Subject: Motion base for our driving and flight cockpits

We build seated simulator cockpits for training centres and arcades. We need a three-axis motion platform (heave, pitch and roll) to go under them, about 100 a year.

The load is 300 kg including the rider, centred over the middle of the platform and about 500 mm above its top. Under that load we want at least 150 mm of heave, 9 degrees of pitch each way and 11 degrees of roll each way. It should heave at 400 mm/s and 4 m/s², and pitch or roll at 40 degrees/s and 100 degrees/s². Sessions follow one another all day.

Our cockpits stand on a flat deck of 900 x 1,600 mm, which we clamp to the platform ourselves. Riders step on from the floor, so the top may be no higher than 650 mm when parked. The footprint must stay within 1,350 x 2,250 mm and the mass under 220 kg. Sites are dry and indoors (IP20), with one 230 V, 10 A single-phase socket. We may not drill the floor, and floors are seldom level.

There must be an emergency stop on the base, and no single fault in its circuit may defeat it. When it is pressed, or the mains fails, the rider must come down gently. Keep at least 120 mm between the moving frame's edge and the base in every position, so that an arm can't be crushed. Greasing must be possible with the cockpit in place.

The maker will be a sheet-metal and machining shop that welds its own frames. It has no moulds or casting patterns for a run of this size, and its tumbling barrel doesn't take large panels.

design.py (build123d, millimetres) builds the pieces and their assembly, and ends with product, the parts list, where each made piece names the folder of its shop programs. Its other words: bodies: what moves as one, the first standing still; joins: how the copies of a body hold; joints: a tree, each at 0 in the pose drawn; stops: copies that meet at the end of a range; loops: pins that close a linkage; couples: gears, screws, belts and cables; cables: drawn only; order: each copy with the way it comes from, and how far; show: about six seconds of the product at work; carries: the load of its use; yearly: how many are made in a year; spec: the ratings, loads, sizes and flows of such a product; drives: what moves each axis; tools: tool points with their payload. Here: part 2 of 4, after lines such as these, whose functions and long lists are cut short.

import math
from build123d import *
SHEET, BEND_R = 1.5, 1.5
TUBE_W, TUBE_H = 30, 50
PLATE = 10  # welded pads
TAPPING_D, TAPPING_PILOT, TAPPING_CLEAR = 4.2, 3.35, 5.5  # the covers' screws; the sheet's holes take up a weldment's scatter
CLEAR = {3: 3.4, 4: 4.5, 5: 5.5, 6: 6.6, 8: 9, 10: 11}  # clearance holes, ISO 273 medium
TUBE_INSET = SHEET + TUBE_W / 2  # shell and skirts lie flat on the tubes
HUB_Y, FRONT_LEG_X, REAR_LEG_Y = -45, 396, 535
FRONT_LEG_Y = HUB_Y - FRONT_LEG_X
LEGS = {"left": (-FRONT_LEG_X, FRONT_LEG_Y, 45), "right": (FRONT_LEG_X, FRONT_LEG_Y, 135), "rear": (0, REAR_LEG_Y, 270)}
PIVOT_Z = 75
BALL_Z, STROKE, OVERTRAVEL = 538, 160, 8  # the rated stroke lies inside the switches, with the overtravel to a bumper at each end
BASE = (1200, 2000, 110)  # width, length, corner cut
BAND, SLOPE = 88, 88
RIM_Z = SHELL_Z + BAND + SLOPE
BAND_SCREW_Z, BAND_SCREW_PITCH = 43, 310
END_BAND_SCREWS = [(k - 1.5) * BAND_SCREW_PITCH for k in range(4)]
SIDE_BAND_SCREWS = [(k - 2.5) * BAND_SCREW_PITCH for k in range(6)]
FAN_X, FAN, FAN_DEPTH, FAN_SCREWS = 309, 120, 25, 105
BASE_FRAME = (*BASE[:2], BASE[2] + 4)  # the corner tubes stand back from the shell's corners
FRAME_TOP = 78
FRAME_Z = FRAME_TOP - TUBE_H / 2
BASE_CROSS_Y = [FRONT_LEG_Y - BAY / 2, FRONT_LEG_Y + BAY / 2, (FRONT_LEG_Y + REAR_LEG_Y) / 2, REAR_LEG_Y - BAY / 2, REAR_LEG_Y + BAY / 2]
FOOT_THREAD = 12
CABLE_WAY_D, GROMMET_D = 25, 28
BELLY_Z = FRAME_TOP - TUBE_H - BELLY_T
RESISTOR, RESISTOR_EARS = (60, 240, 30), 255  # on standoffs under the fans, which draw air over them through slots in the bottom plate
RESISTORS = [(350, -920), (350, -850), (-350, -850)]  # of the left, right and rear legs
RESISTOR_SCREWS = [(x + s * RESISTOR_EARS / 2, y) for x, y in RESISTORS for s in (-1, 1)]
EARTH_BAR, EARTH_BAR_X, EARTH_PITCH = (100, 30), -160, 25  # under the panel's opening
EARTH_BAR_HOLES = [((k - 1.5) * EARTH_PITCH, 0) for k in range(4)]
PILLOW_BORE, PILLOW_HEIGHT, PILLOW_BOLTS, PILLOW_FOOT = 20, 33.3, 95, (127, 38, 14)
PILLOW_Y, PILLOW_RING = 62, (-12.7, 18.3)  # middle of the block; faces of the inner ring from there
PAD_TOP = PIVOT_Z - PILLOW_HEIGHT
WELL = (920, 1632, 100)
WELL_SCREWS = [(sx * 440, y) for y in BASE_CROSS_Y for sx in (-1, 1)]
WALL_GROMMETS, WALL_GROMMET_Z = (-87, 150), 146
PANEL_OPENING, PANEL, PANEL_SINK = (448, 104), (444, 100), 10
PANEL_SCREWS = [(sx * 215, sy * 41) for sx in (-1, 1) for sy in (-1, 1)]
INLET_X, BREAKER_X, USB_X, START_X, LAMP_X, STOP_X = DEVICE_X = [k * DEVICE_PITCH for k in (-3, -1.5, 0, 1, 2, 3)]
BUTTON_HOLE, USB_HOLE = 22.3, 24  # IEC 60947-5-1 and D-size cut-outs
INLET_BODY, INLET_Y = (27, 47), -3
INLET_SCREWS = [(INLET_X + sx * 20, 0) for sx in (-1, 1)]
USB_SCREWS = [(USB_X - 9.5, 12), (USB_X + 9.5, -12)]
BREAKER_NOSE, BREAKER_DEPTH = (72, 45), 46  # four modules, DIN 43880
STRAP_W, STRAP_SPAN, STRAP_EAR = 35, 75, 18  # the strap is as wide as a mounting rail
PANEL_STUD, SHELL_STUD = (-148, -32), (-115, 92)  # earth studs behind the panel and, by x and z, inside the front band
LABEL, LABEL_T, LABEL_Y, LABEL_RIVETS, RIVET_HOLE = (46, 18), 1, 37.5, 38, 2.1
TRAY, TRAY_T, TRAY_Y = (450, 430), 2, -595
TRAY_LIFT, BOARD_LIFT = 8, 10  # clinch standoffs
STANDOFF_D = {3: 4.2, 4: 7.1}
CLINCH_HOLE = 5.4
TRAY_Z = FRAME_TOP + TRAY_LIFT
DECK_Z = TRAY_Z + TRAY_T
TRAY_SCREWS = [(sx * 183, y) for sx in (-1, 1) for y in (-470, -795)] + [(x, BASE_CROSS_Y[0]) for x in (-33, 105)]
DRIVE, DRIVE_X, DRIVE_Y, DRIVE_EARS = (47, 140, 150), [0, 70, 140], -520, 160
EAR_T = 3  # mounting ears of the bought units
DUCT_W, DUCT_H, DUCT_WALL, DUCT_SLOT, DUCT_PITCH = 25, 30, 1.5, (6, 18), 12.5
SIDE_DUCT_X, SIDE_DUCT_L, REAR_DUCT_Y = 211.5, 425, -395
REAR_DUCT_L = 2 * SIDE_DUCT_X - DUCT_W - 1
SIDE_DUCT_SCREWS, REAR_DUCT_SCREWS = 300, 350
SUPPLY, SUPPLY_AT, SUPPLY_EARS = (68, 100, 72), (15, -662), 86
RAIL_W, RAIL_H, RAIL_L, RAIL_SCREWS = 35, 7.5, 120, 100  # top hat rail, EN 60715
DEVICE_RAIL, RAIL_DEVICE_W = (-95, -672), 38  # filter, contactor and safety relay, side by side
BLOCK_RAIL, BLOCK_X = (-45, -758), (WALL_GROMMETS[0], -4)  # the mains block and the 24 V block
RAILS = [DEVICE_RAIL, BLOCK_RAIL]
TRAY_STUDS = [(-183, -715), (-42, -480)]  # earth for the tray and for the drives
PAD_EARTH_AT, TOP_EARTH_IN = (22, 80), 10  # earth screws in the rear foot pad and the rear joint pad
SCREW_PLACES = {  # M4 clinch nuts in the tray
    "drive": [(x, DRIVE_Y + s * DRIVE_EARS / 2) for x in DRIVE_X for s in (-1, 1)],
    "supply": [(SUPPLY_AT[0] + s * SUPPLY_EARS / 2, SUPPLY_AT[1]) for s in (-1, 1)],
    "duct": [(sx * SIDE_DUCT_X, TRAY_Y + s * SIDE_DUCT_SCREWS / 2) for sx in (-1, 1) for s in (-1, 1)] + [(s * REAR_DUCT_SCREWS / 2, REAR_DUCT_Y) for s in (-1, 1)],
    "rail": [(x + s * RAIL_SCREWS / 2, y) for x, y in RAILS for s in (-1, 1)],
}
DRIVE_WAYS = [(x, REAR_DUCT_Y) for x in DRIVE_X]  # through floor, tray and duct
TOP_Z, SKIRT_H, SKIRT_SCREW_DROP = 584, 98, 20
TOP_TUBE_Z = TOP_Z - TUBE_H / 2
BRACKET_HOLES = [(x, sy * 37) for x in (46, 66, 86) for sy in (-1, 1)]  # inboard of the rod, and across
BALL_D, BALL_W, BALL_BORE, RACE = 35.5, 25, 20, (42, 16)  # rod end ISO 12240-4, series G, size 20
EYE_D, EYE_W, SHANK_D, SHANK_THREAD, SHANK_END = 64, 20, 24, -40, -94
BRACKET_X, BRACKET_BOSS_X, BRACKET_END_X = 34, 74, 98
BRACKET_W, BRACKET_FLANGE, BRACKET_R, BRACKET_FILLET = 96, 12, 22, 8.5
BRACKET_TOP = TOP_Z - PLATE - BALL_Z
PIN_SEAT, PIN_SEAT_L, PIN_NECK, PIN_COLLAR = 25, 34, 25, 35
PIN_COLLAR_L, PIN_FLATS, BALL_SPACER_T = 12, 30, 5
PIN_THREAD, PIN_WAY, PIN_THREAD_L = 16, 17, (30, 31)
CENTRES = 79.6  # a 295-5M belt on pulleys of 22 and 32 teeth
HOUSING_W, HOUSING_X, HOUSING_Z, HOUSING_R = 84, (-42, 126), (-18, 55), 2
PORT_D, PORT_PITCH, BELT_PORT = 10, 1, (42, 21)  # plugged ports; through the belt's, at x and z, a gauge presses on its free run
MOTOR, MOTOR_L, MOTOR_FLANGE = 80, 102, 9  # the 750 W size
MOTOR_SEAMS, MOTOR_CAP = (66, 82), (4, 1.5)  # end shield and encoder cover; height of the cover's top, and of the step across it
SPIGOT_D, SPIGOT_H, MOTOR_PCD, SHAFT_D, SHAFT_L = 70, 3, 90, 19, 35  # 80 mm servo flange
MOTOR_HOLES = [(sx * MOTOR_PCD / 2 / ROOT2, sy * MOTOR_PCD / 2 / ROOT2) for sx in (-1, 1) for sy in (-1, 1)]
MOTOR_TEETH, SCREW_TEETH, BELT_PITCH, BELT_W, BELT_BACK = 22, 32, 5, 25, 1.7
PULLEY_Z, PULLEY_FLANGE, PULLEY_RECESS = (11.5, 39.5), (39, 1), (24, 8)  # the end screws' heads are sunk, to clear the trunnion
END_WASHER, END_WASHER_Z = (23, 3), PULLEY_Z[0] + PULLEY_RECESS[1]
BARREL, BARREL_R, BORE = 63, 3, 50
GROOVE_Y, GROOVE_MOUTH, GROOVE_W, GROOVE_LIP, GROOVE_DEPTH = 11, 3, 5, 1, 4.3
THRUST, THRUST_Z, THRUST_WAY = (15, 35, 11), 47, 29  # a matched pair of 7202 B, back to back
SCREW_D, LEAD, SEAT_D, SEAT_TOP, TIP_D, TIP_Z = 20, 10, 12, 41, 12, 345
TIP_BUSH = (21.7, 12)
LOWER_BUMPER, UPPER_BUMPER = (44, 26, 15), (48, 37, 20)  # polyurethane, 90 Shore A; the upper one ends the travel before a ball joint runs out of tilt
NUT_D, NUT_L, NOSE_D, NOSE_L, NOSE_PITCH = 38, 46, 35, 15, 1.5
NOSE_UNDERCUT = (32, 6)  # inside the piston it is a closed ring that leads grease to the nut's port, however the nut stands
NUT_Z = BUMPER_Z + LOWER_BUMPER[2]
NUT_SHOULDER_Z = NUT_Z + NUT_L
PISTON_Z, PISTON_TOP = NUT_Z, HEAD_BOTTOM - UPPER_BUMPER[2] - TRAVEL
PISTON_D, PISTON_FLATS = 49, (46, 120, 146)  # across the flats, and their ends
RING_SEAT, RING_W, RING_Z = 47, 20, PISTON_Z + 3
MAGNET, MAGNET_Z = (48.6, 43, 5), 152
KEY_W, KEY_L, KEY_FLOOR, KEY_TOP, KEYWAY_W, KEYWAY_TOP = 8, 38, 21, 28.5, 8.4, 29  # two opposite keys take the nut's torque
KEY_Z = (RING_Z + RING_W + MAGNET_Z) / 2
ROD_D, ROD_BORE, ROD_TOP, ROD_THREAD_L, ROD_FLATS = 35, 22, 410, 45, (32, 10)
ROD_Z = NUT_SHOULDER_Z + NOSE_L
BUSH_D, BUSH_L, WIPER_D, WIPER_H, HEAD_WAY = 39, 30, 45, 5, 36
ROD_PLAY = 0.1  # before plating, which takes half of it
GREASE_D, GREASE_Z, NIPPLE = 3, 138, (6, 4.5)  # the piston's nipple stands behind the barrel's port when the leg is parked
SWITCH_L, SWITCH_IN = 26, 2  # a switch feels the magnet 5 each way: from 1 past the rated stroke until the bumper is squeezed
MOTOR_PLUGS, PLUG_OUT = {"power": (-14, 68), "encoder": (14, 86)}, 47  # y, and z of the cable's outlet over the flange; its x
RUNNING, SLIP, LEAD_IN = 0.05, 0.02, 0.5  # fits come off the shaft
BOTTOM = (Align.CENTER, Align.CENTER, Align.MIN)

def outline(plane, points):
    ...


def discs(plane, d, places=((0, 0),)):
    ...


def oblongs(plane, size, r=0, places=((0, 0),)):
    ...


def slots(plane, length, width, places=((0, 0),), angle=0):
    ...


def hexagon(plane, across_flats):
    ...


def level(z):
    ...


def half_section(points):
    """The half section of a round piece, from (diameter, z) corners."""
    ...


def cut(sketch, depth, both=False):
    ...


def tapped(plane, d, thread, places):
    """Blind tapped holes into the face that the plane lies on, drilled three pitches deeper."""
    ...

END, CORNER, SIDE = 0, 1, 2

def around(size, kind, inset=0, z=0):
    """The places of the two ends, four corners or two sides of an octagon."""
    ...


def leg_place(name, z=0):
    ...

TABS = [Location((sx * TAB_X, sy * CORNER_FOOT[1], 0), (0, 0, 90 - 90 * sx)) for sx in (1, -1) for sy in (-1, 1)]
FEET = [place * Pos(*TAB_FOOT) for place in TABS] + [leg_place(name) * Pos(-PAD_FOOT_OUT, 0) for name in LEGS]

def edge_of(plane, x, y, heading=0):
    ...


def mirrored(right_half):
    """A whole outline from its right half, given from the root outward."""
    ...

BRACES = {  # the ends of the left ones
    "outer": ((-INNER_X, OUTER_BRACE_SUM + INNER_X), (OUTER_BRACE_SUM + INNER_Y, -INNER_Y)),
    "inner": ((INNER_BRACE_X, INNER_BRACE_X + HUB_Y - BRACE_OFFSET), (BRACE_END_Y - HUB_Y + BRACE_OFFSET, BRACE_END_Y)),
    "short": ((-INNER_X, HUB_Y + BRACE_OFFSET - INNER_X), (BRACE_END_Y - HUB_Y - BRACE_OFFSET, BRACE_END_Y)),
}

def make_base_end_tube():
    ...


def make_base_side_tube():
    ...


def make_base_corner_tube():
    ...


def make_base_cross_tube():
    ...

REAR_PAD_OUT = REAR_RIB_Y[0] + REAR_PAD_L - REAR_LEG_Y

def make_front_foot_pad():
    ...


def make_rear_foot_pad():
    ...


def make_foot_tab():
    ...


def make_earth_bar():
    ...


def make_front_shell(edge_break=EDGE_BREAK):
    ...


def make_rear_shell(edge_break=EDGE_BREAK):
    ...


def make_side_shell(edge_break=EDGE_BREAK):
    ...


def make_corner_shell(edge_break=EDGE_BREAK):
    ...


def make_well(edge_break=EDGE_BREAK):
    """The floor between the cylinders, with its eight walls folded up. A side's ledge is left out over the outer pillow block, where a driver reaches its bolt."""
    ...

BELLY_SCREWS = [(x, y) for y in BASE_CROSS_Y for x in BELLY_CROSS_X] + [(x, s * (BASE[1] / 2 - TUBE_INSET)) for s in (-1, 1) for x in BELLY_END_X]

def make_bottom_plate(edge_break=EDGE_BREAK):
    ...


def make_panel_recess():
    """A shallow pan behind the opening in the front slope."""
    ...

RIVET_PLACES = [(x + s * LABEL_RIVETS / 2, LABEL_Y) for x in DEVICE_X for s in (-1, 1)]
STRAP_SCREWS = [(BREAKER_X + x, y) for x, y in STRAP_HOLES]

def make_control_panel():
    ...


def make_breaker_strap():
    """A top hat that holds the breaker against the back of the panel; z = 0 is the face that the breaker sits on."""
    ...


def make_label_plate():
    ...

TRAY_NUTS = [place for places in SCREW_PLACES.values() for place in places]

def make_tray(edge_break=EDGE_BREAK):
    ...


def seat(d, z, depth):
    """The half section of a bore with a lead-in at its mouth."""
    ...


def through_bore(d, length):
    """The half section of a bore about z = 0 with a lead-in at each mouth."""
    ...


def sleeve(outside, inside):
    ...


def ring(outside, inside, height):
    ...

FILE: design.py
def make_upper_bumper():
    return ring(*UPPER_BUMPER)


def flats(across, z0, z1):
    """Two spanner flats on a piece about the z axis, facing along y."""
    cut(oblongs(level(z0), (2 * across, across), 0, [(0, s * across) for s in (-1, 1)]), z1 - z0)


ROD_OD = ROD_D - ROD_PLAY
ROD_GROUND_Z = PISTON_TOP - 1  # thread and run-out end inside the piston
ROD_OUTSIDE = [(ROD_D - 2, ROD_Z), (ROD_D, ROD_Z + 1), (ROD_D, ROD_GROUND_Z), (ROD_OD, ROD_GROUND_Z), (ROD_OD, ROD_TOP - 2), (ROD_OD - 1.5, ROD_TOP)]


def make_thrust_tube():
    """Ground and hard chromed. M35 x 1.5 into the piston, where it jams on the ball nut's nose, both with thread lock; M24 x 2 for the rod end."""
    thread_end = ROD_TOP - ROD_THREAD_L
    with BuildPart() as part:
        revolve(half_section([*ROD_OUTSIDE, (SHANK_D, ROD_TOP), (SHANK_D, thread_end), (ROD_BORE, thread_end), (ROD_BORE, ROD_Z)]), Axis.Z)
        flats(ROD_FLATS[0], ROD_TOP - ROD_FLATS[1], ROD_TOP)
    return part.part


NUT_POCKET = NUT_D + 0.5
PISTON_GROOVES = [(RING_SEAT, RING_Z, RING_Z + RING_W), (MAGNET[1], MAGNET_Z, MAGNET_Z + MAGNET[2])]


def make_piston():
    with BuildPart() as part:
        revolve(half_section([(NUT_POCKET, PISTON_Z), (PISTON_D - 2 * LEAD_IN, PISTON_Z), (PISTON_D, PISTON_Z + LEAD_IN), (PISTON_D, PISTON_TOP - LEAD_IN),
                              (PISTON_D - 2 * LEAD_IN, PISTON_TOP), (NOSE_D, PISTON_TOP), (NOSE_D, NUT_SHOULDER_Z), (NUT_POCKET, NUT_SHOULDER_Z)]), Axis.Z)
        for d, z0, z1 in PISTON_GROOVES:
            revolve(half_section([(d, z0), (BORE, z0), (BORE, z1), (d, z1)]), Axis.Z, mode=Mode.SUBTRACT)
        flats(*PISTON_FLATS)
        for s in (-1, 1):
            cut(slots(Plane.YZ.offset(s * KEY_FLOOR), KEY_L, KEY_W, [(0, KEY_Z)], 90), s * KEY_W)
        cut(discs(Plane.XZ.offset(-PISTON_FLATS[0] / 2), NIPPLE[0], [(0, GREASE_Z)]), NIPPLE[1])
        cut(discs(Plane.XZ, GREASE_D, [(0, GREASE_Z)]), -PISTON_D)
    return part.part


GUIDE_KEY = (KEY_L - 0.1, KEY_W - RUNNING, KEY_TOP - KEY_FLOOR)


def make_guide_key():
    with BuildPart() as part:
        extrude(slots(Plane.XY, *GUIDE_KEY[:2]), GUIDE_KEY[2])
    return part.part


# ---------------------------------------------------------------- ball joint

BRACKET_UNDER = BRACKET_TOP - BRACKET_FLANGE


def make_ball_bracket():
    with BuildPart() as part:
        with BuildSketch(Plane.YZ.offset(BRACKET_X)) as section:
            Circle(BRACKET_R)
            Rectangle(2 * BRACKET_R, BRACKET_UNDER, align=(Align.CENTER, Align.MIN))
            with Locations((0, BRACKET_UNDER)):
                Rectangle(BRACKET_W, BRACKET_FLANGE, align=(Align.CENTER, Align.MIN))
            fillet([v for v in section.vertices() if abs(v.Y - BRACKET_UNDER) < 0.01 and abs(v.X) < BRACKET_R + 1], BRACKET_FILLET)
        extrude(amount=BRACKET_BOSS_X - BRACKET_X)
        extrude(oblongs(Plane.YZ.offset(BRACKET_BOSS_X), (BRACKET_W, BRACKET_FLANGE), 0, [(0, BRACKET_UNDER + BRACKET_FLANGE / 2)]), BRACKET_END_X - BRACKET_BOSS_X)
        revolve(seat(PIN_SEAT, BRACKET_X, PIN_SEAT_L).moved(Rot(0, 90, 0)), Axis.X, mode=Mode.SUBTRACT)
        cut(discs(Plane.YZ, PIN_WAY), BRACKET_BOSS_X)
        cut(discs(level(BRACKET_UNDER), CLEAR[8], BRACKET_HOLES), BRACKET_FLANGE)
    return part.part


PIN_ENDS = (1 - BALL_W / 2 - PIN_THREAD_L[0], BRACKET_X + PIN_SEAT_L - 1 + PIN_THREAD_L[1])
PIN_RELIEF = (PIN_THREAD - 3, 3)  # diameter and width of the thread reliefs


def pin_end(end, length, way, seat_d):
    """From one tip of the pin, over thread and relief, to the start of a seat."""
    shoulder = end + way * length
    relief = shoulder - way * PIN_RELIEF[1]
    return [(PIN_THREAD - 3, end), (PIN_THREAD, end + way * 1.5), (PIN_THREAD, relief), (PIN_RELIEF[0], relief), (PIN_RELIEF[0], shoulder),
            (seat_d - 2 * LEAD_IN, shoulder), (seat_d, shoulder + way * LEAD_IN)]


PIN_OUTER = pin_end(PIN_ENDS[0], PIN_THREAD_L[0], 1, BALL_BORE - SLIP) + [(BALL_BORE - SLIP, BALL_W / 2), (PIN_NECK, BALL_W / 2), (PIN_COLLAR, BRACKET_X - PIN_COLLAR_L)]
PIN_INNER = pin_end(PIN_ENDS[1], PIN_THREAD_L[1], -1, PIN_SEAT - SLIP) + [(PIN_SEAT - SLIP, BRACKET_X), (PIN_COLLAR, BRACKET_X)]


def make_ball_pin():
    """z = 0 is the ball's centre. The collar's cone leaves the rod end room to tilt, and its flats hold the pin while the nuts are tightened."""
    with BuildPart() as part:
        revolve(half_section([(0, PIN_ENDS[0]), *PIN_OUTER, *PIN_INNER[::-1], (0, PIN_ENDS[1])]), Axis.Z)
        flats(PIN_FLATS, BALL_W / 2, BRACKET_X)
    return part.part


BALL_SPACER = (PIN_NECK, PIN_WAY, BALL_SPACER_T)


def make_ball_spacer():
    """Keeps the outer nut clear of the tilted rod end."""
    return ring(*BALL_SPACER)


# ---------------------------------------------------------------- bought fasteners

CAP_HEAD = {4: (7, 3), 5: (8.5, 4), 6: (10, 5), 8: (13, 6), 10: (16, 8)}  # ISO 4762: head, key
BUTTON_HEAD = {3: (5.7, 1.65, 2), 4: (7.6, 2.2, 2.5), 5: (9.5, 2.75, 3)}  # ISO 7380: head, height, key


def shank(d, length):
    return [(0, -length), (d - 1, -length), (d, 0.5 - length), (d, 0)]


def make_cap_screw(d, length):
    head, key = CAP_HEAD[d]
    with BuildPart() as part:
        revolve(half_section([*shank(d, length), (head, 0), (head, 0.9 * d), (0.9 * head, d), (0, d)]), Axis.Z)
        cut(hexagon(level(d), key), -0.55 * d)
    return part.part


def make_button_screw(d, length):
    head, height, key = BUTTON_HEAD[d]
    with BuildPart() as part:
        revolve(half_section([*shank(d, length), (head, 0), (head, 0.15 * height), (0.85 * head, 0.55 * height), (0.5 * head, height), (0, height)]), Axis.Z)
        cut(hexagon(level(height), key), -0.6 * height)
    return part.part


def make_tapping_screw():
    """4.2 x 13 with a pan head and a cross recess."""
    with BuildPart() as part:
        revolve(half_section([(0, -13), (0.8, -13), (TAPPING_D, -9.6), (TAPPING_D, 0), (8, 0), (8, 2), (5.2, 3.5), (0, 3.5)]), Axis.Z)
        for size in ((4.4, 1), (1, 4.4)):
            cut(oblongs(level(3.5), size), -2)
    return part.part


def make_set_screw(length):
    with BuildPart() as part:
        revolve(half_section([*shank(6, length), (0, 0)]), Axis.Z)
        cut(hexagon(Plane.XY, 3), -2.3)
    return part.part


def make_nut(d, across_flats, height, collar=0):
    with BuildPart() as part:
        extrude(hexagon(Plane.XY, across_flats), height)
        if collar:
            extrude(discs(level(height), 0.9 * across_flats), collar)
        cut(discs(Plane.XY, d), height + collar)
    return part.part


def make_clinch_nut():
    return sleeve([(CLINCH_HOLE, -0.9), (CLINCH_HOLE, 0), (7.9, 0), (7.9, 2)], [(4, -0.9), (4, 2)])


STUD_L, STUD_FLANGE = 12, 0.8


def make_clinch_stud():
    with BuildPart() as part:
        extrude(discs(Plane.XY, 5), STUD_L)
    return part.part


def make_weld_stud():
    with BuildPart() as part:
        extrude(discs(Plane.XY, 6.5), STUD_FLANGE)
        extrude(discs(Plane.XY, 5), STUD_L)
    return part.part


def make_rivet():
    grip = SHEET + LABEL_T
    with BuildPart() as part:
        revolve(half_section([(0, 1.2), (2.2, 0.9), (3.5, 0), (2, 0), (2, -grip), (3.5, -grip), (2.2, -grip - 0.9), (0, -grip - 1.2)]), Axis.Z)
    return part.part


def make_parallel_key(width, length):
    with BuildPart() as part:
        extrude(slots(Plane.YZ, length, width, angle=90), width)
    return part.part


CLIP_GROOVE, CLIP_T = 9, 1.1


def make_e_clip():
    with BuildPart() as part:
        extrude(discs(Plane.XY, 18.5), CLIP_T)
        cut(discs(Plane.XY, CLIP_GROOVE), CLIP_T)
        cut(oblongs(Plane.XY, (10, 7.6), 0, [(5, 0)]), CLIP_T)
    return part.part


FOOT_STUD = (16, 66)  # its thread, above the hexagon


def make_levelling_foot():
    with BuildPart() as part:
        revolve(half_section([(0, 0), (50, 0), (50, 5), (26, 10), (FOOT_THREAD, 10), (FOOT_THREAD, FOOT_STUD[1]), (0, FOOT_STUD[1])]), Axis.Z)
        extrude(hexagon(level(10), 17), FOOT_STUD[0] - 10)
        cut(hexagon(level(FOOT_STUD[1]), 6), -6)
    return part.part


def make_grommet(wall):
    return sleeve([(GROMMET_D, -1.5), (GROMMET_D, 0), (CABLE_WAY_D, 0), (CABLE_WAY_D, wall), (GROMMET_D, wall), (GROMMET_D, wall + 1.5)], [(22, -1.5), (22, wall + 1.5)])


LUG_T, LUG_REACH, LUG_AXIS = 0.8, 18, 2.5


def make_ring_terminal():
    with BuildPart() as part:
        extrude(discs(Plane.XY, 10), LUG_T)
        extrude(oblongs(Plane.XY, (12, 4), 0, [(6, 0)]), LUG_T)
        extrude(discs(Plane.YZ.offset(9), 4.8, [(0, LUG_AXIS)]), LUG_REACH - 9)
        cut(discs(Plane.XY, 5.3), LUG_T)
    return part.part


# ---------------------------------------------------------------- bought drive parts

INSERT_OD = 29


def make_pillow_block():
    """UCP204 housing with its outer ring; the bearing's axis is y."""
    length, width, foot = PILLOW_FOOT
    with BuildPart() as part:
        extrude(oblongs(level(-PILLOW_HEIGHT), (length, width), 12), foot)
        extrude(discs(Plane.XZ, 64), 11, both=True)
        extrude(outline(Plane.XZ, mirrored([(36, foot - PILLOW_HEIGHT), (31, 5)])), 10, both=True)
        cut(discs(Plane.XZ, INSERT_OD + 0.1), width, both=True)
        for s in (-1, 1):
            cut(discs(Plane.XZ.offset(s * 7), 44), s * 6)
        cut(slots(level(-PILLOW_HEIGHT), 19, 13, [(s * PILLOW_BOLTS / 2, 0) for s in (-1, 1)]), foot)
        nipple = Plane(origin=(0, 0, 0), z_dir=(1, 0, 1)).offset(31)
        extrude(hexagon(nipple, 7), 5)
        extrude(discs(nipple, 5), 13)
    return part.part


SET_SCREW_Y = PILLOW_RING[1] - 4


def make_pillow_insert():
    with BuildPart() as part:
        extrude(discs(Plane.XZ.offset(-PILLOW_RING[0]), INSERT_OD), PILLOW_RING[0] - PILLOW_RING[1])
        for s in (-1, 1):
            extrude(discs(Plane.XZ.offset(s * 7.05), 40), s)
        revolve(seat(PILLOW_BORE, PILLOW_RING[0], PILLOW_RING[1] - PILLOW_RING[0]).moved(Rot(-90, 0, 0)), Axis.Y, mode=Mode.SUBTRACT)
        cut(discs(Plane.XY, 6, [(0, SET_SCREW_Y)]), INSERT_OD)
    return part.part


def race(d):
    return [(d, 0), (d, 3), (d + 4, 4.5), (d + 4, THRUST[2] - 4.5), (d, THRUST[2] - 3), (d, THRUST[2])]


def make_thrust_inner_ring():
    return sleeve(race(23), [(THRUST[0], 0), (THRUST[0], THRUST[2])])


def make_thrust_outer_ring():
    return sleeve([(THRUST[1], 0), (THRUST[1], THRUST[2])], [(26.5, 0), *race(23.06)[1:-1], (26.5, THRUST[2])])


LOCK_NUT_H, LOCK_THREAD_TOP = 5, THRUST_Z + 1  # the screw's thread ends under the lower bearing, so that the nut clamps the rings


def make_bearing_nut():
    """Set with thread lock."""
    with BuildPart() as part:
        revolve(half_section([(THRUST[0], 0), (25, 0), (25, LOCK_NUT_H - 1), (21, LOCK_NUT_H), (THRUST[0], LOCK_NUT_H)]), Axis.Z)
        with PolarLocations(12.5, 4):
            Box(4, 4, LOCK_NUT_H, align=BOTTOM, mode=Mode.SUBTRACT)
    return part.part


SCREW_END_Z, SCREW_SHOULDER_Z = END_WASHER_Z + 0.5, THRUST_Z + 2 * THRUST[2]
CLIP_Z = TIP_Z + TIP_BUSH[1] + 0.2
SCREW_KEY, MOTOR_KEY = (4, 16, 2.5, 30.5), (6, 22, 3.5, -20)  # width, length, depth in the shaft, z of its middle
END_THREAD_L = 14


def keyed_end(end_z, d, key):
    width, length, depth, z = key
    cut(slots(Plane.YZ.offset(d / 2 - depth), length, width, [(0, z)], 90), width)
    tapped(Plane((0, 0, end_z), (1, 0, 0), (0, 0, -1)), 5, END_THREAD_L, [(0, 0)])


def make_ball_screw():
    # Rolled 20 x 10, bought with its ends machined. The ball track and the nut's balls are left plain
    tip = TIP_D - 2 * RUNNING
    with BuildPart() as part:
        revolve(half_section([(0, SCREW_END_Z), (SEAT_D - 1, SCREW_END_Z), (SEAT_D, SCREW_END_Z + LEAD_IN), (SEAT_D, SEAT_TOP), (THRUST[0] - 1, SEAT_TOP),
                              (THRUST[0], SEAT_TOP + LEAD_IN), (THRUST[0], SCREW_SHOULDER_Z), (SCREW_D, SCREW_SHOULDER_Z), (SCREW_D, TIP_Z), (tip, TIP_Z), (tip, CLIP_Z),
                              (CLIP_GROOVE, CLIP_Z), (CLIP_GROOVE, CLIP_Z + CLIP_T + 0.05), (tip, CLIP_Z + CLIP_T + 0.05), (tip - 1, CLIP_Z + 4), (0, CLIP_Z + 4)]), Axis.Z)
        keyed_end(SCREW_END_Z, SEAT_D, SCREW_KEY)
    return part.part


def make_ball_nut():
    """Its grease port lies in the nose's undercut, and a pin spanner takes it by two holes in its end."""
    undercut, thread_start, bore = NOSE_UNDERCUT[0], NUT_SHOULDER_Z + NOSE_UNDERCUT[1], SCREW_D + RUNNING
    with BuildPart() as part:
        revolve(half_section([(NUT_D, NUT_Z), (NUT_D, NUT_SHOULDER_Z), (undercut, NUT_SHOULDER_Z), (undercut, thread_start), (NOSE_D, thread_start), (NOSE_D, ROD_Z),
                              (bore, ROD_Z), (bore, NUT_Z)]), Axis.Z)
        cut(discs(Plane.XZ, GREASE_D, [(0, GREASE_Z)]), -NUT_D)
        cut(discs(level(NUT_Z), 4, [(s * 15, 0) for s in (-1, 1)]), 4)
    return part.part


SHAFT_SHOULDER = -SPIGOT_H - 0.5


def rotor_section(play):
    return [(25 + play, SHAFT_SHOULDER), (25 + play, 15 - play), (42 + play, 15 - play), (42 + play, 80 + play), (0, 80 + play)]


def make_motor():
    """z = 0 is the flange's face."""
    with BuildPart() as part:
        with BuildSketch() as square:
            Rectangle(MOTOR, MOTOR)
            chamfer(square.vertices(), 2.5)
        extrude(amount=MOTOR_FLANGE)
        with BuildSketch(level(MOTOR_FLANGE)):
            Rectangle(MOTOR, MOTOR)
            with PolarLocations(MOTOR_PCD / 2 + 9, 4, 45):
                RectangleRounded(31, 15, 7, mode=Mode.SUBTRACT)
        extrude(amount=MOTOR_L - MOTOR_FLANGE - MOTOR_CAP[0])
        with BuildSketch(*map(level, MOTOR_SEAMS)):
            Rectangle(MOTOR + 1, MOTOR + 1)
            Rectangle(MOTOR - 1, MOTOR - 1, mode=Mode.SUBTRACT)
        extrude(amount=0.6, mode=Mode.SUBTRACT)
        with BuildSketch(level(MOTOR_L - MOTOR_CAP[0])) as cap:
            Rectangle(MOTOR - 2, MOTOR - 2)
            chamfer(cap.vertices(), 24)
        extrude(amount=MOTOR_CAP[0])
        cut(oblongs(level(MOTOR_L), (MOTOR, MOTOR), 0, [(-MOTOR / 2, 0)]), -MOTOR_CAP[1])
        extrude(discs(Plane.XY, SPIGOT_D - SLIP), -SPIGOT_H)
        for y, z in MOTOR_PLUGS.values():
            extrude(oblongs(Plane.YZ.offset(MOTOR / 2 - 2), (18, 14), 2, [(y, z + 7)]), PLUG_OUT - MOTOR / 2 + 7)
        cut(discs(Plane.XY, 6.5, MOTOR_HOLES), MOTOR_FLANGE)
        revolve(half_section([(0, SHAFT_SHOULDER), *rotor_section(0.1)]), Axis.Z, mode=Mode.SUBTRACT)
    return part.part


def make_motor_shaft():
    with BuildPart() as part:
        revolve(half_section([(0, -SHAFT_L), (SHAFT_D - 1, -SHAFT_L), (SHAFT_D, LEAD_IN - SHAFT_L), (SHAFT_D, SHAFT_SHOULDER), *rotor_section(0)]), Axis.Z)
        keyed_end(-SHAFT_L, SHAFT_D, MOTOR_KEY)
    return part.part


def pulley_od(teeth):
    return teeth * BELT_PITCH / math.pi - 1.14


def make_pulley(teeth, bore, key, hub, hub_top, flanged=False):
    """HTD 5M; its hub bears on the shaft's shoulder."""
    bottom, top = PULLEY_Z
    with BuildPart() as part:
        with BuildSketch(level(bottom)):
            Circle(pulley_od(teeth) / 2)
            with PolarLocations(pulley_od(teeth) / 2 - 0.6, teeth):
                Circle(1.55, mode=Mode.SUBTRACT)
        extrude(amount=top - bottom)
        for z in (bottom, top - PULLEY_FLANGE[1]) if flanged else ():
            extrude(discs(level(z), PULLEY_FLANGE[0]), PULLEY_FLANGE[1])
        extrude(discs(level(top), hub), hub_top - top)
        cut(discs(level(bottom), bore + SLIP), hub_top - bottom)
        cut(discs(level(bottom), PULLEY_RECESS[0]), PULLEY_RECESS[1])
        cut(oblongs(level(bottom), (2 * (key[0] - key[2] + 0.2), key[0] + SLIP), 0, [(bore / 2, 0)]), hub_top - bottom)
        cut(oblongs(level(bottom), (bore / 2, key[0] + SLIP), 0, [(bore / 4, 0)]), hub_top - bottom)
    return part.part


def make_belt():
    # Of its 59 teeth only those on the two straight runs are drawn
    large, small = (pulley_od(teeth) / 2 + 0.02 for teeth in (SCREW_TEETH, MOTOR_TEETH))
    lean, bottom = math.asin((large - small) / CENTRES), level((sum(PULLEY_Z) - BELT_W) / 2)
    sin, cos = math.sin(lean), math.cos(lean)

    def loop(out):
        with BuildSketch(bottom) as sketch:
            with BuildLine():
                a, b = (((x + r * sin, r * cos), (x + r * sin, -r * cos)) for x, r in ((0, large + out), (CENTRES, small + out)))
                ThreePointArc(a[0], (-large - out, 0), a[1])
                Line(a[1], b[1])
                ThreePointArc(b[1], (CENTRES + small + out, 0), b[0])
                Line(b[0], a[0])
            make_face()
        return sketch.sketch

    teeth = [((large - 0.5) * sin + k * BELT_PITCH * cos, s * ((large - 0.5) * cos - k * BELT_PITCH * sin)) for k in range(4, 14) for s in (-1, 1)]
    with BuildPart() as part:
        extrude(loop(BELT_BACK), BELT_W, dir=(0, 0, 1))
        extrude(loop(0), BELT_W, dir=(0, 0, 1), mode=Mode.SUBTRACT)
        extrude(discs(bottom, 3, teeth), BELT_W)
    return part.part


def make_rod_bush():
    """Wrapped steel with a PTFE lining, ISO 3547; drawn free, 0.06 over its seat, with the standard's wall. Its bore closes as it is pressed in."""
    outside, bore = (d + 0.06 for d in (BUSH_D, ROD_D))
    return sleeve([(outside - 1, 0), (outside, 1.2), (outside, BUSH_L - 1.2), (outside - 1, BUSH_L)],
                  [(bore + 0.6, 0), (bore, 0.4), (bore, BUSH_L - 0.4), (bore + 0.6, BUSH_L)])


def make_wear_ring():
    with BuildPart() as part:
        extrude(discs(Plane.XY, BORE - 0.1), RING_W - 0.1)
        cut(discs(Plane.XY, RING_SEAT), RING_W)
        cut(oblongs(Plane.XY, (BORE, 1.5), 0, [(BORE / 2, 0)]), RING_W)
    return part.part


def make_wiper():
    """Drawn free: the case is 0.1 over its seat, and the lip presses 0.25 into the rod."""
    case, lip = WIPER_D + 0.1, ROD_OD - 0.5
    return sleeve([(case, 0), (case, WIPER_H), (ROD_D + 2, WIPER_H + 1.5)], [(ROD_D + 2, 0), (ROD_D, WIPER_H), (lip, WIPER_H + 1.5)])


def make_magnet():
    """A flexible strip wound into its groove, with its poles along the axis."""
    with BuildPart() as part:
        extrude(discs(Plane.XY, MAGNET[0]), MAGNET[2])
        cut(discs(Plane.XY, MAGNET[1]), MAGNET[2])
        cut(oblongs(Plane.XY, (BORE, 1), 0, [(-BORE / 2, 0)]), MAGNET[2])
    return part.part


SWITCH_X = BARREL / 2 - (GROOVE_DEPTH + GROOVE_LIP) / 2


def make_limit_switch():
    with BuildPart() as part:
        extrude(oblongs(Plane.XY, (GROOVE_DEPTH - GROOVE_LIP, GROOVE_W - 0.1), 0.6), SWITCH_L / 2, both=True)
        extrude(oblongs(Plane.XY, (GROOVE_DEPTH - GROOVE_LIP, GROOVE_MOUTH - 0.2), 0, [(GROOVE_LIP, 0)]), SWITCH_L / 2, both=True)
    return part.part


FITTING_THREAD_L, FITTING_H = 5, 3


def make_grease_nipple():
    """A funnel for a pointed nozzle; its shank is drawn free, 0.08 over its reamed seat."""
    d, length = NIPPLE[0] + 0.08, NIPPLE[1] - 0.5
    return sleeve([(d - 0.6, -length), (d, 0.5 - length), (d, 0), (8, 0), (8, 1)], [(2, -length), (2, -0.5), (5, 1)])


def make_blanking_plug():
    with BuildPart() as part:
        revolve(half_section([*shank(PORT_D, FITTING_THREAD_L), (14, 0), (14, 2), (13, 2.5), (0, 2.5)]), Axis.Z)
        cut(hexagon(level(2.5), 5), -4)
    return part.part


def make_breather():
    with BuildPart() as part:
        extrude(discs(Plane.XY, 6), -FITTING_THREAD_L)
        extrude(hexagon(Plane.XY, 8), FITTING_H)
        cut(discs(level(1), 4), -FITTING_THREAD_L - 1)
    return part.part


def make_rod_end():
    neck = 4 - EYE_D / 2
    with BuildPart() as part:
        extrude(discs(Plane.YZ, EYE_D), EYE_W / 2, both=True)
        revolve(half_section([(0, SHANK_END), (SHANK_D - 2, SHANK_END), (SHANK_D, SHANK_END + 1), (SHANK_D, SHANK_THREAD), (EYE_W - 1, neck), (0, neck)]), Axis.Z)
        for s in (-1, 1):
            cut(discs(Plane.YZ.offset(s * RACE[1] / 2), RACE[0]), s * EYE_W)
        Sphere((BALL_D + RUNNING) / 2, rotation=(0, 90, 0), mode=Mode.SUBTRACT)
    return part.part


def make_rod_end_ball():
    with BuildPart() as part:
        with BuildSketch():
            Circle(BALL_D / 2)
            Rectangle(BALL_W, BALL_D, align=(Align.CENTER, Align.MIN), mode=Mode.INTERSECT)
        revolve(axis=Axis.X)
        revolve(through_bore(BALL_BORE, BALL_W).moved(Rot(0, 90, 0)), Axis.X, mode=Mode.SUBTRACT)
    return part.part


# ---------------------------------------------------------------- bought electrical parts

SOCKET_D, CORE_SOCKET_D, SOCKET_DEPTH = 4.4, 2.6, 4  # where a wire enters a terminal
INLET_FLANGE, INLET_DEPTH, ROCKER, ROCKER_Y = 3, 30, (18, 11), -14
INLET_TABS = {"N": (-8, 8), "PE": (0, 14), "L": (8, 8)}
BREAKER_TERMINALS = {"L in": (-12, -34), "N in": (-24, -34), "L out": (-6, 34), "N out": (6, 34)}
BUTTON_DEPTH, USB_DEPTH = 36, 26
BUTTON_POLES, STOP_POLES = [(-4, 0), (4, 0)], [(x, y) for x in (-4, 4) for y in (4, -4)]  # the stop button's two contacts, left and right


def make_inlet():
    """IEC 60320 C14 with switch and fuse drawer; z = 0 lies on the panel, as for all panel devices."""
    with BuildPart() as part:
        extrude(outline(Plane.XY, mirrored([(14, INLET_Y - 28), (24, -6), (24, 6), (14, INLET_Y + 28)])), INLET_FLANGE, dir=(0, 0, 1))
        extrude(oblongs(Plane.XY, INLET_BODY, 1, [(0, INLET_Y)]), 6 - INLET_DEPTH)
        extrude(oblongs(Plane.XY, (4.8, 1), 0, INLET_TABS.values()), -INLET_DEPTH)
        face = level(INLET_FLANGE)
        extrude(outline(face, mirrored([(12, 3), (12, 14), (7, 19)])), 17, dir=(0, 0, -1), mode=Mode.SUBTRACT)
        extrude(oblongs(face.offset(-17), (2, 4), 0, [(-7, 9), (0, 13), (7, 9)]), 15)
        cut(oblongs(face, (22, 5), 0, [(0, -2.5)]), -0.6)
        cut(oblongs(face, ROCKER, 0, [(0, ROCKER_Y)]), -5)
        cut(discs(Plane.XY, CLEAR[3], [(x - INLET_X, y) for x, y in INLET_SCREWS]), INLET_FLANGE)
    return part.part


def make_inlet_rocker():
    half = ROCKER[1] / 2
    with BuildPart() as part:
        extrude(outline(Plane.YZ, [(ROCKER_Y - half, -2), (ROCKER_Y + half, -2), (ROCKER_Y + half, 4), (ROCKER_Y, 4.5), (ROCKER_Y - half, 7)]), ROCKER[0] / 2, both=True)
    return part.part


def make_breaker():
    width, back = BREAKER_NOSE[0], -SHEET - BREAKER_DEPTH
    with BuildPart() as part:
        extrude(oblongs(level(-SHEET), BREAKER_NOSE, 1), SHEET + 4)
        extrude(oblongs(level(-SHEET), (width, 64)), -6)
        extrude(oblongs(level(-SHEET - 6), (width, 80)), 2 - BREAKER_DEPTH)
        cut(oblongs(level(back), (width, STRAP_W + 0.2)), -4)
        cut(discs(level(back - 4), SOCKET_D, BREAKER_TERMINALS.values()), SOCKET_DEPTH)
        extrude(oblongs(level(4), (36, 5), 1, [(-16, -18)]), 4)
        extrude(oblongs(level(4), (7, 3), 1, [(13, 16)]), 1)
    return part.part


USB_FLANGE, USB_PLATE = 2.5, (26, 31, 3)
USB_HOLES = [(x - USB_X, y) for x, y in USB_SCREWS]


def make_usb_socket():
    with BuildPart() as part:
        extrude(oblongs(Plane.XY, USB_PLATE[:2], 3), USB_FLANGE)
        extrude(discs(level(USB_FLANGE), 22), 1)
        extrude(discs(Plane.XY, USB_HOLE - 0.4), -USB_DEPTH)
        cut(oblongs(level(USB_FLANGE + 1), (12.5, 5.1)), -10)
        cut(discs(Plane.XY, CLEAR[3], USB_HOLES), USB_FLANGE)
    return part.part


def make_usb_plate():
    """Lies behind the panel and takes the socket's two screws."""
    with BuildPart() as part:
        extrude(oblongs(Plane.XY, USB_PLATE[:2], 3), -USB_PLATE[2])
        cut(discs(Plane.XY, USB_HOLE), -USB_PLATE[2])
        cut(discs(Plane.XY, 3, USB_HOLES), -USB_PLATE[2])
    return part.part


BUTTON_THREAD, BUTTON_THREAD_L = 22, 12
START_HEAD = [(29, 0), (29, 9), (27, 11), (24, 11), (24, 13), (22, 14), (0, 14)]
LAMP_HEAD = [(29, 0), (29, 5), (24, 6), (23, 10), (16, 12.5), (0, 13.5)]
STOP_HEAD = [(29, 0), (29, 11), (20, 12), (20, 18), (40, 19), (40, 26), (36, 29), (20, 31), (0, 31.5)]


def make_panel_button(head, poles=BUTTON_POLES):
    # A button's head moves, and the stop button's latches; each is drawn as one with its body
    with BuildPart() as part:
        revolve(half_section([(0, -BUTTON_DEPTH), (19, -BUTTON_DEPTH), (19, -BUTTON_THREAD_L), (BUTTON_THREAD, -BUTTON_THREAD_L), (BUTTON_THREAD, 0), *head]), Axis.Z)
        cut(discs(level(-BUTTON_DEPTH), SOCKET_D, poles), SOCKET_DEPTH)
    return part.part


FAN_HOLES = [(sx * FAN_SCREWS / 2, sy * FAN_SCREWS / 2) for sx in (-1, 1) for sy in (-1, 1)]


def make_fan():
    # z = 0 lies on the shell. The impeller turns, but is drawn as one with the frame
    with BuildPart() as part:
        extrude(oblongs(Plane.XY, (FAN, FAN), 5), -FAN_DEPTH)
        cut(discs(Plane.XY, FAN - 4), -FAN_DEPTH)
        cut(discs(Plane.XY, 4.3, FAN_HOLES), -FAN_DEPTH)
        extrude(discs(level(-2), 42), 2 - FAN_DEPTH)
        for size in ((FAN - 2, 4), (4, FAN - 2)):
            extrude(oblongs(level(-FAN_DEPTH), size), 2.5)
        with PolarLocations(36, 7):
            with Locations((0, 0, -11)):
                Box(37, 24, 1.2, rotation=(35, 0, 0))
    return part.part


def ears(span, width, along_x=False):
    """A mounting plate with an M4 hole at each end."""
    plane = Plane.XY if not along_x else edge_of(Plane.XY, 0, 0, 90)
    extrude(oblongs(plane, (width, span + 10), 2), EAR_T)
    cut(discs(plane, CLEAR[4], [(0, s * span / 2) for s in (-1, 1)]), EAR_T)


DRIVE_PLUGS = {"power": -12, "encoder": 4, "switches": 17}  # x of the plugs on its top; their cables leave rearward
DRIVE_PLUG_Y, DRIVE_PLUG_H = 62, 12
DRIVE_TERMINALS = {"L in": (-18, 62), "N in": (-18, 52), "L out": (18, 62), "N out": (18, 52), "PE in": (-18, 72), "PE out": (18, 72),
                   "CAN in": (18, 40), "CAN out": (-18, 40), "STO in": (-18, 28), "STO out": (18, 28)}  # x and z on its rear face
RESISTOR_PLUG, RESISTOR_LEAD_D = (0, 48), 6  # four poles: the chopper's two and the thermal switch's two


def make_servo_drive():
    width, length, height = DRIVE
    with BuildPart() as part:
        extrude(oblongs(Plane.XY, (width, length), 2), height)
        ears(DRIVE_EARS, width - 6)
        top = level(height)
        cut(oblongs(top, (34, 14), 1, [(0, -56)]), -1)
        extrude(discs(top, 5, [(x, -41) for x in (-13.5, -4.5, 4.5, 13.5)]), 1)
        extrude(oblongs(top, (14, 52), 1, [(-12, -4)]), 9)
        cut(oblongs(top, (9, 40), 2, [(11, -6)]), -5)
        for x, w in zip(DRIVE_PLUGS.values(), (16, 12, 9)):
            extrude(oblongs(top, (w, 30), 1, [(x, DRIVE_PLUG_Y - 15)]), DRIVE_PLUG_H)
        for s in (-1, 1):
            cut(oblongs(Plane.YZ.offset(s * width / 2), (3, 60), 0, [(k * 9, 60) for k in range(-5, 6)]), -s * 2)
        rear = Plane.XZ.offset(-length / 2)
        cut(discs(rear, SOCKET_D, DRIVE_TERMINALS.values()), SOCKET_DEPTH)
        cut(oblongs(rear, (8, 20), 1, [RESISTOR_PLUG]), SOCKET_DEPTH)
    return part.part

def make_brake_resistor():
    width, length, height = RESISTOR
    with BuildPart() as part:
        extrude(outline(Plane.XZ, mirrored([(width / 2, 0), (width / 2, height - 2), (width / 2 - 2, height)])), length / 2, both=True)
        ears(RESISTOR_EARS, width - 14)
    return part.part


SUPPLY_TERMINALS, SUPPLY_STEP = {"L": (-24, -44), "N": (-16, -44)}, 22
OUTLET, OUTLET_X, OUTLET_POLES = (18, 9, 12), (-16, 16), {"+": -2.5, "-": 2.5}  # two 24 V plugs in its rear top edge
OUTLET_Y, OUTLET_Z = (SUPPLY[1] - OUTLET[1]) / 2, SUPPLY[2] - OUTLET[2] / 2


def make_power_supply():
    width, length, height = SUPPLY
    with BuildPart() as part:
        extrude(oblongs(Plane.XY, (width, length), 1), height)
        ears(SUPPLY_EARS, 20, along_x=True)
        cut(oblongs(level(height), (width, 12), 0, [(0, 6 - length / 2)]), -SUPPLY_STEP)
        cut(discs(level(height - SUPPLY_STEP), SOCKET_D, SUPPLY_TERMINALS.values()), -SOCKET_DEPTH)
        cut(oblongs(level(height), OUTLET[:2], 0, [(x, OUTLET_Y) for x in OUTLET_X]), -OUTLET[2])
        cut(oblongs(level(height), (width - 8, 2), 0, [(0, length / 2 - 20)]), -2)
        cut(oblongs(level(height), (width, 0.6), 0, [(0, -12)]), -0.6)
        cut(discs(level(height), 4, [(s * 17, -12) for s in (-1, 1)]), -2)
    return part.part


def make_supply_plug():
    with BuildPart() as part:
        Box(*OUTLET)
        cut(discs(Plane.XZ.offset(-OUTLET[1] / 2), CORE_SOCKET_D, [(x, 0) for x in OUTLET_POLES.values()]), SOCKET_DEPTH)
    return part.part


def make_rail():
    with BuildPart() as part:
        extrude(outline(Plane.YZ, mirrored([(13.5, 0), (13.5, RAIL_H - 1), (RAIL_W / 2, RAIL_H - 1), (RAIL_W / 2, RAIL_H), (12.5, RAIL_H), (12.5, 1)])), RAIL_L / 2, both=True)
        cut(discs(Plane.XY, CLEAR[4], [(s * RAIL_SCREWS / 2, 0) for s in (-1, 1)]), 1)
    return part.part


RAIL_ROW, FRONT, REAR = 30, -1, 1  # the two rows of terminals on a rail device
BLOCK_H, DEVICE_H = (42, 46), (44, 66)  # height of the terminals, and in all


def terminal_row(side, d, start, pitch, *names):
    return {name: (start + k * pitch, side * RAIL_ROW, d) for k, name in enumerate(names)}


RAIL_DEVICES = {  # place, heights, and each terminal's x, y and diameter. In a block, all terminals of a pole are on one brass bar.
    "mains block": ((BLOCK_X[0], BLOCK_RAIL[1]), BLOCK_H, {
        **terminal_row(FRONT, SOCKET_D, -4.5, 9, "L in", "N in"),
        **terminal_row(REAR, SOCKET_D, -13.5, 9, "L contactor", "L supply", "N contactor", "N supply")}),
    "low block": ((BLOCK_X[1], BLOCK_RAIL[1]), BLOCK_H, {
        **terminal_row(FRONT, CORE_SOCKET_D, -4.5, 9, "+ board", "- board"),
        **terminal_row(REAR, CORE_SOCKET_D, -13.5, 9, "+ relay", "+ in", "- relay", "- in")}),
    "filter": ((DEVICE_RAIL[0] - RAIL_DEVICE_W, DEVICE_RAIL[1]), DEVICE_H, {
        **terminal_row(FRONT, SOCKET_D, -9, 9, "N out", "L out"),
        **terminal_row(REAR, SOCKET_D, -9, 9, "N in", "L in")}),
    "contactor": (DEVICE_RAIL, DEVICE_H, {
        **terminal_row(FRONT, SOCKET_D, -13.5, 9, "L in", "N in"), **terminal_row(FRONT, CORE_SOCKET_D, 11, 4, "mirror in"),
        **terminal_row(REAR, SOCKET_D, -13.5, 9, "L out", "N out"), **terminal_row(REAR, CORE_SOCKET_D, 3, 4, "mirror out", "coil +", "coil -")}),
    "safety relay": ((DEVICE_RAIL[0] + RAIL_DEVICE_W, DEVICE_RAIL[1]), DEVICE_H, {
        **terminal_row(FRONT, CORE_SOCKET_D, -16, 4, "reset out", "stop 1 out", "stop 1 in", "stop 2 out", "stop 2 in", "+", "-", "signal 1", "signal 2"),
        **terminal_row(REAR, CORE_SOCKET_D, -12, 4, "coil -", "coil +", "reset in"), **terminal_row(REAR, SOCKET_D, 4, 4, "STO plug")}),
}


def make_rail_device(name):
    _, (shoulder, height), terminals = RAIL_DEVICES[name]
    with BuildPart() as part:
        extrude(outline(Plane.YZ, mirrored([(RAIL_ROW + 6, 3), (RAIL_ROW + 6, shoulder), (RAIL_ROW - 6, shoulder), (RAIL_ROW - 6, height)])), RAIL_DEVICE_W / 2 - 0.25, both=True)
        cut(outline(Plane.YZ, mirrored([(15.5, 0), (15.5, RAIL_H - 1), (RAIL_W / 2 + 0.1, RAIL_H - 1), (RAIL_W / 2 + 0.1, RAIL_H)])), RAIL_DEVICE_W, both=True)
        for x, y, d in terminals.values():
            cut(discs(level(shoulder), d, [(x, y)]), -SOCKET_DEPTH)
    return part.part


def duct(length, screws):
    """Slotted wiring duct along x, without its lid."""
    count = int(length / 2 / DUCT_PITCH - 0.5)
    with BuildPart() as part:
        extrude(outline(Plane.YZ, mirrored([(DUCT_W / 2, 0), (DUCT_W / 2, DUCT_H), (DUCT_W / 2 - DUCT_WALL, DUCT_H), (DUCT_W / 2 - DUCT_WALL, DUCT_WALL)])), length / 2, both=True)
        cut(oblongs(Plane.XZ, DUCT_SLOT, 0, [(k * DUCT_PITCH, DUCT_H / 2 + 2) for k in range(-count, count + 1)]), DUCT_W, both=True)
        cut(discs(Plane.XY, CLEAR[4], [(s * screws / 2, 0) for s in (-1, 1)]), DUCT_WALL)
    return part.part


def make_side_duct():
    with BuildPart() as part:
        add(duct(SIDE_DUCT_L, SIDE_DUCT_SCREWS))
        cut(oblongs(level(DUCT_WALL), (2 * DUCT_W, DUCT_W / 2), 0, [(s * SIDE_DUCT_L / 2, DUCT_W / 2) for s in (-1, 1)]), DUCT_H)
    return part.part


def make_rear_duct():
    with BuildPart() as part:
        add(duct(REAR_DUCT_L, REAR_DUCT_SCREWS))
        cut(discs(Plane.XY, GROMMET_D + 1, [(x, 0) for x in DRIVE_X]), DUCT_WALL + 0.5)
    return part.part


# ---------------------------------------------------------------- places

FLIP, ALONG_X, ALONG_Y = Rot(180, 0, 0), Rot(0, 90, 0), Rot(-90, 0, 0)
CYLINDERS = [leg_place(name, PIVOT_Z) for name in LEGS]
BARRELS = [place * Rot(0, 0, 180 if name == "right" else 0) for name, place in zip(LEGS, CYLINDERS)]  # each with its grease port toward the machine's side
BALLS = [leg_place(name, BALL_Z) for name in LEGS]
MOTOR_FACE = Pos(CENTRES, 0, HOUSING_Z[1])
BELT_PLUG, GREASE_PLUG = Pos(BELT_PORT[0], HOUSING_W / 2, BELT_PORT[1]) * ALONG_Y, Pos(0, BARREL / 2, GREASE_Z) * ALONG_Y
BOTH_SIDES = [Rot(0, 0, 0), Rot(0, 0, 180)]
SLOPE_FACE = Location((0, (SLOPE - BASE[1]) / 2, RIM_Z - SLOPE / 2), (45, 0, 0))
PANEL_FACE = SLOPE_FACE * Pos(0, 0, -PANEL_SINK)
PANEL_BACK = PANEL_FACE * Pos(0, 0, -SHEET)
FANS = [SLOPE_FACE * Pos(s * FAN_X, 0, -SHEET) for s in (-1, 1)]
DECK = Pos(0, 0, DECK_Z)
RESISTOR_Z = BELLY_Z + TRAY_LIFT
PAD_LUG = Pos(PAD_EARTH_AT[0], REAR_LEG_Y + PAD_EARTH_AT[1], PAD_TOP) * Rot(0, 0, 180)
TOP_LUG = Pos(0, REAR_LEG_Y + REAR_PAD_OUT - TOP_EARTH_IN, TOP_Z - PLATE) * Rot(0, 0, 90) * FLIP
BAR_TOP = Pos(EARTH_BAR_X, TUBE_INSET + (TUBE_W + EARTH_BAR[1] - BASE[1]) / 2, PAD_TOP)
BAR_LUGS = [BAR_TOP * Pos(*hole) * Rot(0, 0, 90) for hole in EARTH_BAR_HOLES]
TRAY_LUGS = [DECK * Pos(*place) * Rot(0, 0, heading) for place, heading in zip(TRAY_STUDS, (-90, 90))]
WELD_STUDS = [Pos(SHELL_STUD[0], SHEET - BASE[1] / 2, SHELL_STUD[1]) * Rot(-90, 0, 0) * Rot(0, 0, 180), PANEL_BACK * Pos(*PANEL_STUD) * FLIP * Rot(0, 0, 180)]
SHELL_LUG, PANEL_LUG = (stud * Pos(0, 0, STUD_FLANGE) for stud in WELD_STUDS)
SCREWED_LUGS, STUD_LUGS = [TOP_LUG, PAD_LUG, *BAR_LUGS], [*TRAY_LUGS, SHELL_LUG, PANEL_LUG]


def each(frames, *places):
    """The same places on each of the frames, frame by frame."""
    return [frame * place for frame in frames for place in places]


def spots(points, z=0, turn=Rot(0, 0, 0)):
    return [Pos(x, y, z) * turn for x, y in points]


def rail_place(name):
    return DECK * Pos(*RAIL_DEVICES[name][0])


def face_screws(size, kind, row, z):
    return each(around(size, kind), *(Pos(x, 0, z) * Rot(90, 0, 0) for x in row))


def braces(name):
    """A brace on the left, and the same piece on the right; one with a square end is turned over."""
    a, b = (Vector(*p, TOP_TUBE_Z) for p in BRACES[name])
    middle, heading = (a + b) / 2, math.degrees(math.atan2((b - a).Y, (b - a).X))
    other = Rot(0, 0, 180 - heading) * FLIP if name == "inner" else Rot(0, 0, -heading)
    return [Location(middle, (0, 0, heading)), Pos(-middle.X, middle.Y, middle.Z) * other]


def copies(piece, places):
    return [place * piece for place in places]


if __name__ == "__main__":
    cover_screw, clinch_nut, standoff = make_tapping_screw(), make_clinch_nut(), ring(STANDOFF_D[4], 4, TRAY_LIFT)
    assembly = Compound(children=[
        *copies(make_base_end_tube(), around(BASE_FRAME, END, TUBE_INSET, FRAME_Z)),  # Base end tube
        *copies(make_base_corner_tube(), around(BASE_FRAME, CORNER, TUBE_INSET, FRAME_Z)),  # Base corner tube
        *copies(make_base_side_tube(), around(BASE_FRAME, SIDE, TUBE_INSET, FRAME_Z)),  # Base side tube
        *copies(make_base_cross_tube(), [Pos(0, y, FRAME_Z) for y in BASE_CROSS_Y]),  # Base cross tube
        *copies(make_front_foot_pad(), [Pos(-FRONT_LEG_X, FRONT_LEG_Y, PAD_TOP - PLATE), Pos(FRONT_LEG_X, FRONT_LEG_Y, PAD_TOP) * Rot(0, 180, 0)]),  # Front foot pad
        Pos(0, REAR_LEG_Y, PAD_TOP - PLATE) * make_rear_foot_pad(),  # Rear foot pad-1
        *copies(make_foot_tab(), each(TABS, Pos(0, 0, PAD_TOP - PLATE))),  # Foot tab
        BAR_TOP * Pos(0, 0, -PLATE) * make_earth_bar(),  # Earth bar-1
        *copies(make_levelling_foot(), FEET),  # Levelling foot
        *copies(make_nut(FOOT_THREAD, 18, 10.8), each(FEET, Pos(0, 0, PAD_TOP))),  # Foot lock nut
        *copies(make_grommet(TUBE_W), [Pos(DRIVE_X[2], y + TUBE_W / 2, FRAME_Z) * Rot(90, 0, 0) for y in BASE_CROSS_Y[:4]]),  # Cable bush
        Pos(0, 0, BELLY_Z) * make_bottom_plate(),  # Bottom plate-1
        *copies(cover_screw, spots(BELLY_SCREWS, BELLY_Z, FLIP)),  # Bottom screw
        *copies(standoff, spots(RESISTOR_SCREWS, BELLY_Z)),  # Resistor standoff
        *copies(make_brake_resistor(), spots(RESISTORS, RESISTOR_Z, Rot(0, 0, 90))),  # Braking resistor
        *copies(make_cap_screw(4, 10), spots(RESISTOR_SCREWS, RESISTOR_Z + EAR_T)),  # Resistor screw
        Pos(0, 0, FRAME_TOP) * make_well(),  # Well-1
        *copies(cover_screw, spots(WELL_SCREWS, FRAME_TOP + SHEET)),  # Well screw
        *copies(make_grommet(TRAY_T), spots(DRIVE_WAYS, FRAME_TOP) + [Pos(x, -WELL[1] / 2, WALL_GROMMET_Z) * Rot(90, 0, 0) for x in WALL_GROMMETS] + spots(DRIVE_WAYS, TRAY_Z)),  # Grommet
        *copies(standoff, spots(TRAY_SCREWS, FRAME_TOP)),  # Tray standoff
        around(BASE, END)[0] * make_front_shell(),  # Front shell-1
        around(BASE, END)[1] * make_rear_shell(),  # Rear shell-1
        *copies(make_side_shell(), around(BASE, SIDE)),  # Side shell
        *copies(make_corner_shell(), around(BASE, CORNER)),  # Corner shell
        *copies(cover_screw, face_screws(BASE, END, END_BAND_SCREWS, BAND_SCREW_Z) + face_screws(BASE, SIDE, SIDE_BAND_SCREWS, BAND_SCREW_Z)),  # Shell screw
        *copies(make_fan(), FANS),  # Fan
        *copies(make_button_screw(4, 35), each(FANS, *spots(FAN_HOLES, SHEET))),  # Fan screw
        *copies(make_nut(4, 7, 3.2, 1.8), each(FANS, *spots(FAN_HOLES, -FAN_DEPTH, FLIP))),  # Fan nut
        PANEL_BACK * Pos(0, 0, -SHEET) * make_panel_recess(),  # Panel recess-1
        *copies(clinch_nut, each([PANEL_BACK], *spots(PANEL_SCREWS, -SHEET, FLIP)) + spots(TRAY_NUTS, TRAY_Z, FLIP)),  # Clinch nut
        PANEL_BACK * make_control_panel(),  # Control panel-1
        *copies(make_button_screw(4, 6), each([PANEL_FACE], *spots(PANEL_SCREWS))),  # Panel screw
        *copies(make_label_plate(), [PANEL_FACE * Pos(x, LABEL_Y) for x in DEVICE_X]),  # Label plate
        *copies(make_rivet(), each([PANEL_FACE], *spots(RIVET_PLACES, LABEL_T))),  # Label rivet
        PANEL_FACE * Pos(INLET_X, 0) * make_inlet(),  # Mains inlet-1
        PANEL_FACE * Pos(INLET_X, 0) * make_inlet_rocker(),  # Mains switch-1
        PANEL_FACE * Pos(BREAKER_X, 0) * make_breaker(),  # Breaker-1
        PANEL_BACK * Pos(BREAKER_X, 0, -BREAKER_DEPTH) * make_breaker_strap(),  # Breaker strap-1
        PANEL_FACE * Pos(USB_X, 0) * make_usb_socket(),  # USB socket-1
        PANEL_BACK * Pos(USB_X, 0) * make_usb_plate(),  # Socket fixing plate-1
        *copies(make_button_screw(3, 10), each([PANEL_FACE], *spots(INLET_SCREWS, INLET_FLANGE), *spots(USB_SCREWS, USB_FLANGE), *spots(STRAP_SCREWS))),  # Device screw
        *copies(make_nut(3, 5.5, 2.4, 1.6), each([PANEL_BACK], *spots(INLET_SCREWS, 0, FLIP), *spots(STRAP_SCREWS, -SHEET, FLIP))),  # Device nut
        PANEL_FACE * Pos(START_X, 0) * make_panel_button(START_HEAD),  # Start button-1
        PANEL_FACE * Pos(LAMP_X, 0) * make_panel_button(LAMP_HEAD),  # Run lamp-1
        PANEL_FACE * Pos(STOP_X, 0) * make_panel_button(STOP_HEAD, STOP_POLES),  # Emergency stop button-1
        *copies(make_nut(BUTTON_THREAD, 27, 4), [PANEL_BACK * Pos(x, 0) * FLIP for x in (START_X, LAMP_X, STOP_X)]),  # Button nut
        Pos(0, TRAY_Y, TRAY_Z) * make_tray(),  # Tray-1
        *copies(make_cap_screw(4, 8), spots(TRAY_SCREWS, DECK_Z)),  # Tray screw
        *copies(make_servo_drive(), [DECK * Pos(x, DRIVE_Y) for x in DRIVE_X]),  # Servo drive
        DECK * Pos(*SUPPLY_AT) * make_power_supply(),  # Power supply-1
        *copies(make_supply_plug(), [DECK * Pos(*SUPPLY_AT) * Pos(x, OUTLET_Y, OUTLET_Z) for x in OUTLET_X]),  # Supply plug
        *copies(make_cap_screw(4, 8), spots(SCREW_PLACES["drive"] + SCREW_PLACES["supply"], DECK_Z + EAR_T)),  # Unit screw
        *copies(make_rail(), spots(RAILS, DECK_Z)),  # Mounting rail
        rail_place("mains block") * make_rail_device("mains block"),  # Mains terminal block-1
        rail_place("low block") * make_rail_device("low block"),  # 24 V terminal block-1
        rail_place("filter") * make_rail_device("filter"),  # Mains filter-1
        rail_place("contactor") * make_rail_device("contactor"),  # Contactor-1
        rail_place("safety relay") * make_rail_device("safety relay"),  # Safety relay-1
        *copies(make_side_duct(), [DECK * Pos(s * SIDE_DUCT_X, TRAY_Y) * Rot(0, 0, s * 90) for s in (-1, 1)]),  # Side duct
        DECK * Pos(0, REAR_DUCT_Y) * make_rear_duct(),  # Rear duct-1
        *copies(make_button_screw(4, 6), spots(SCREW_PLACES["duct"], DECK_Z + DUCT_WALL) + spots(SCREW_PLACES["rail"], DECK_Z + 1)),  # Duct screw
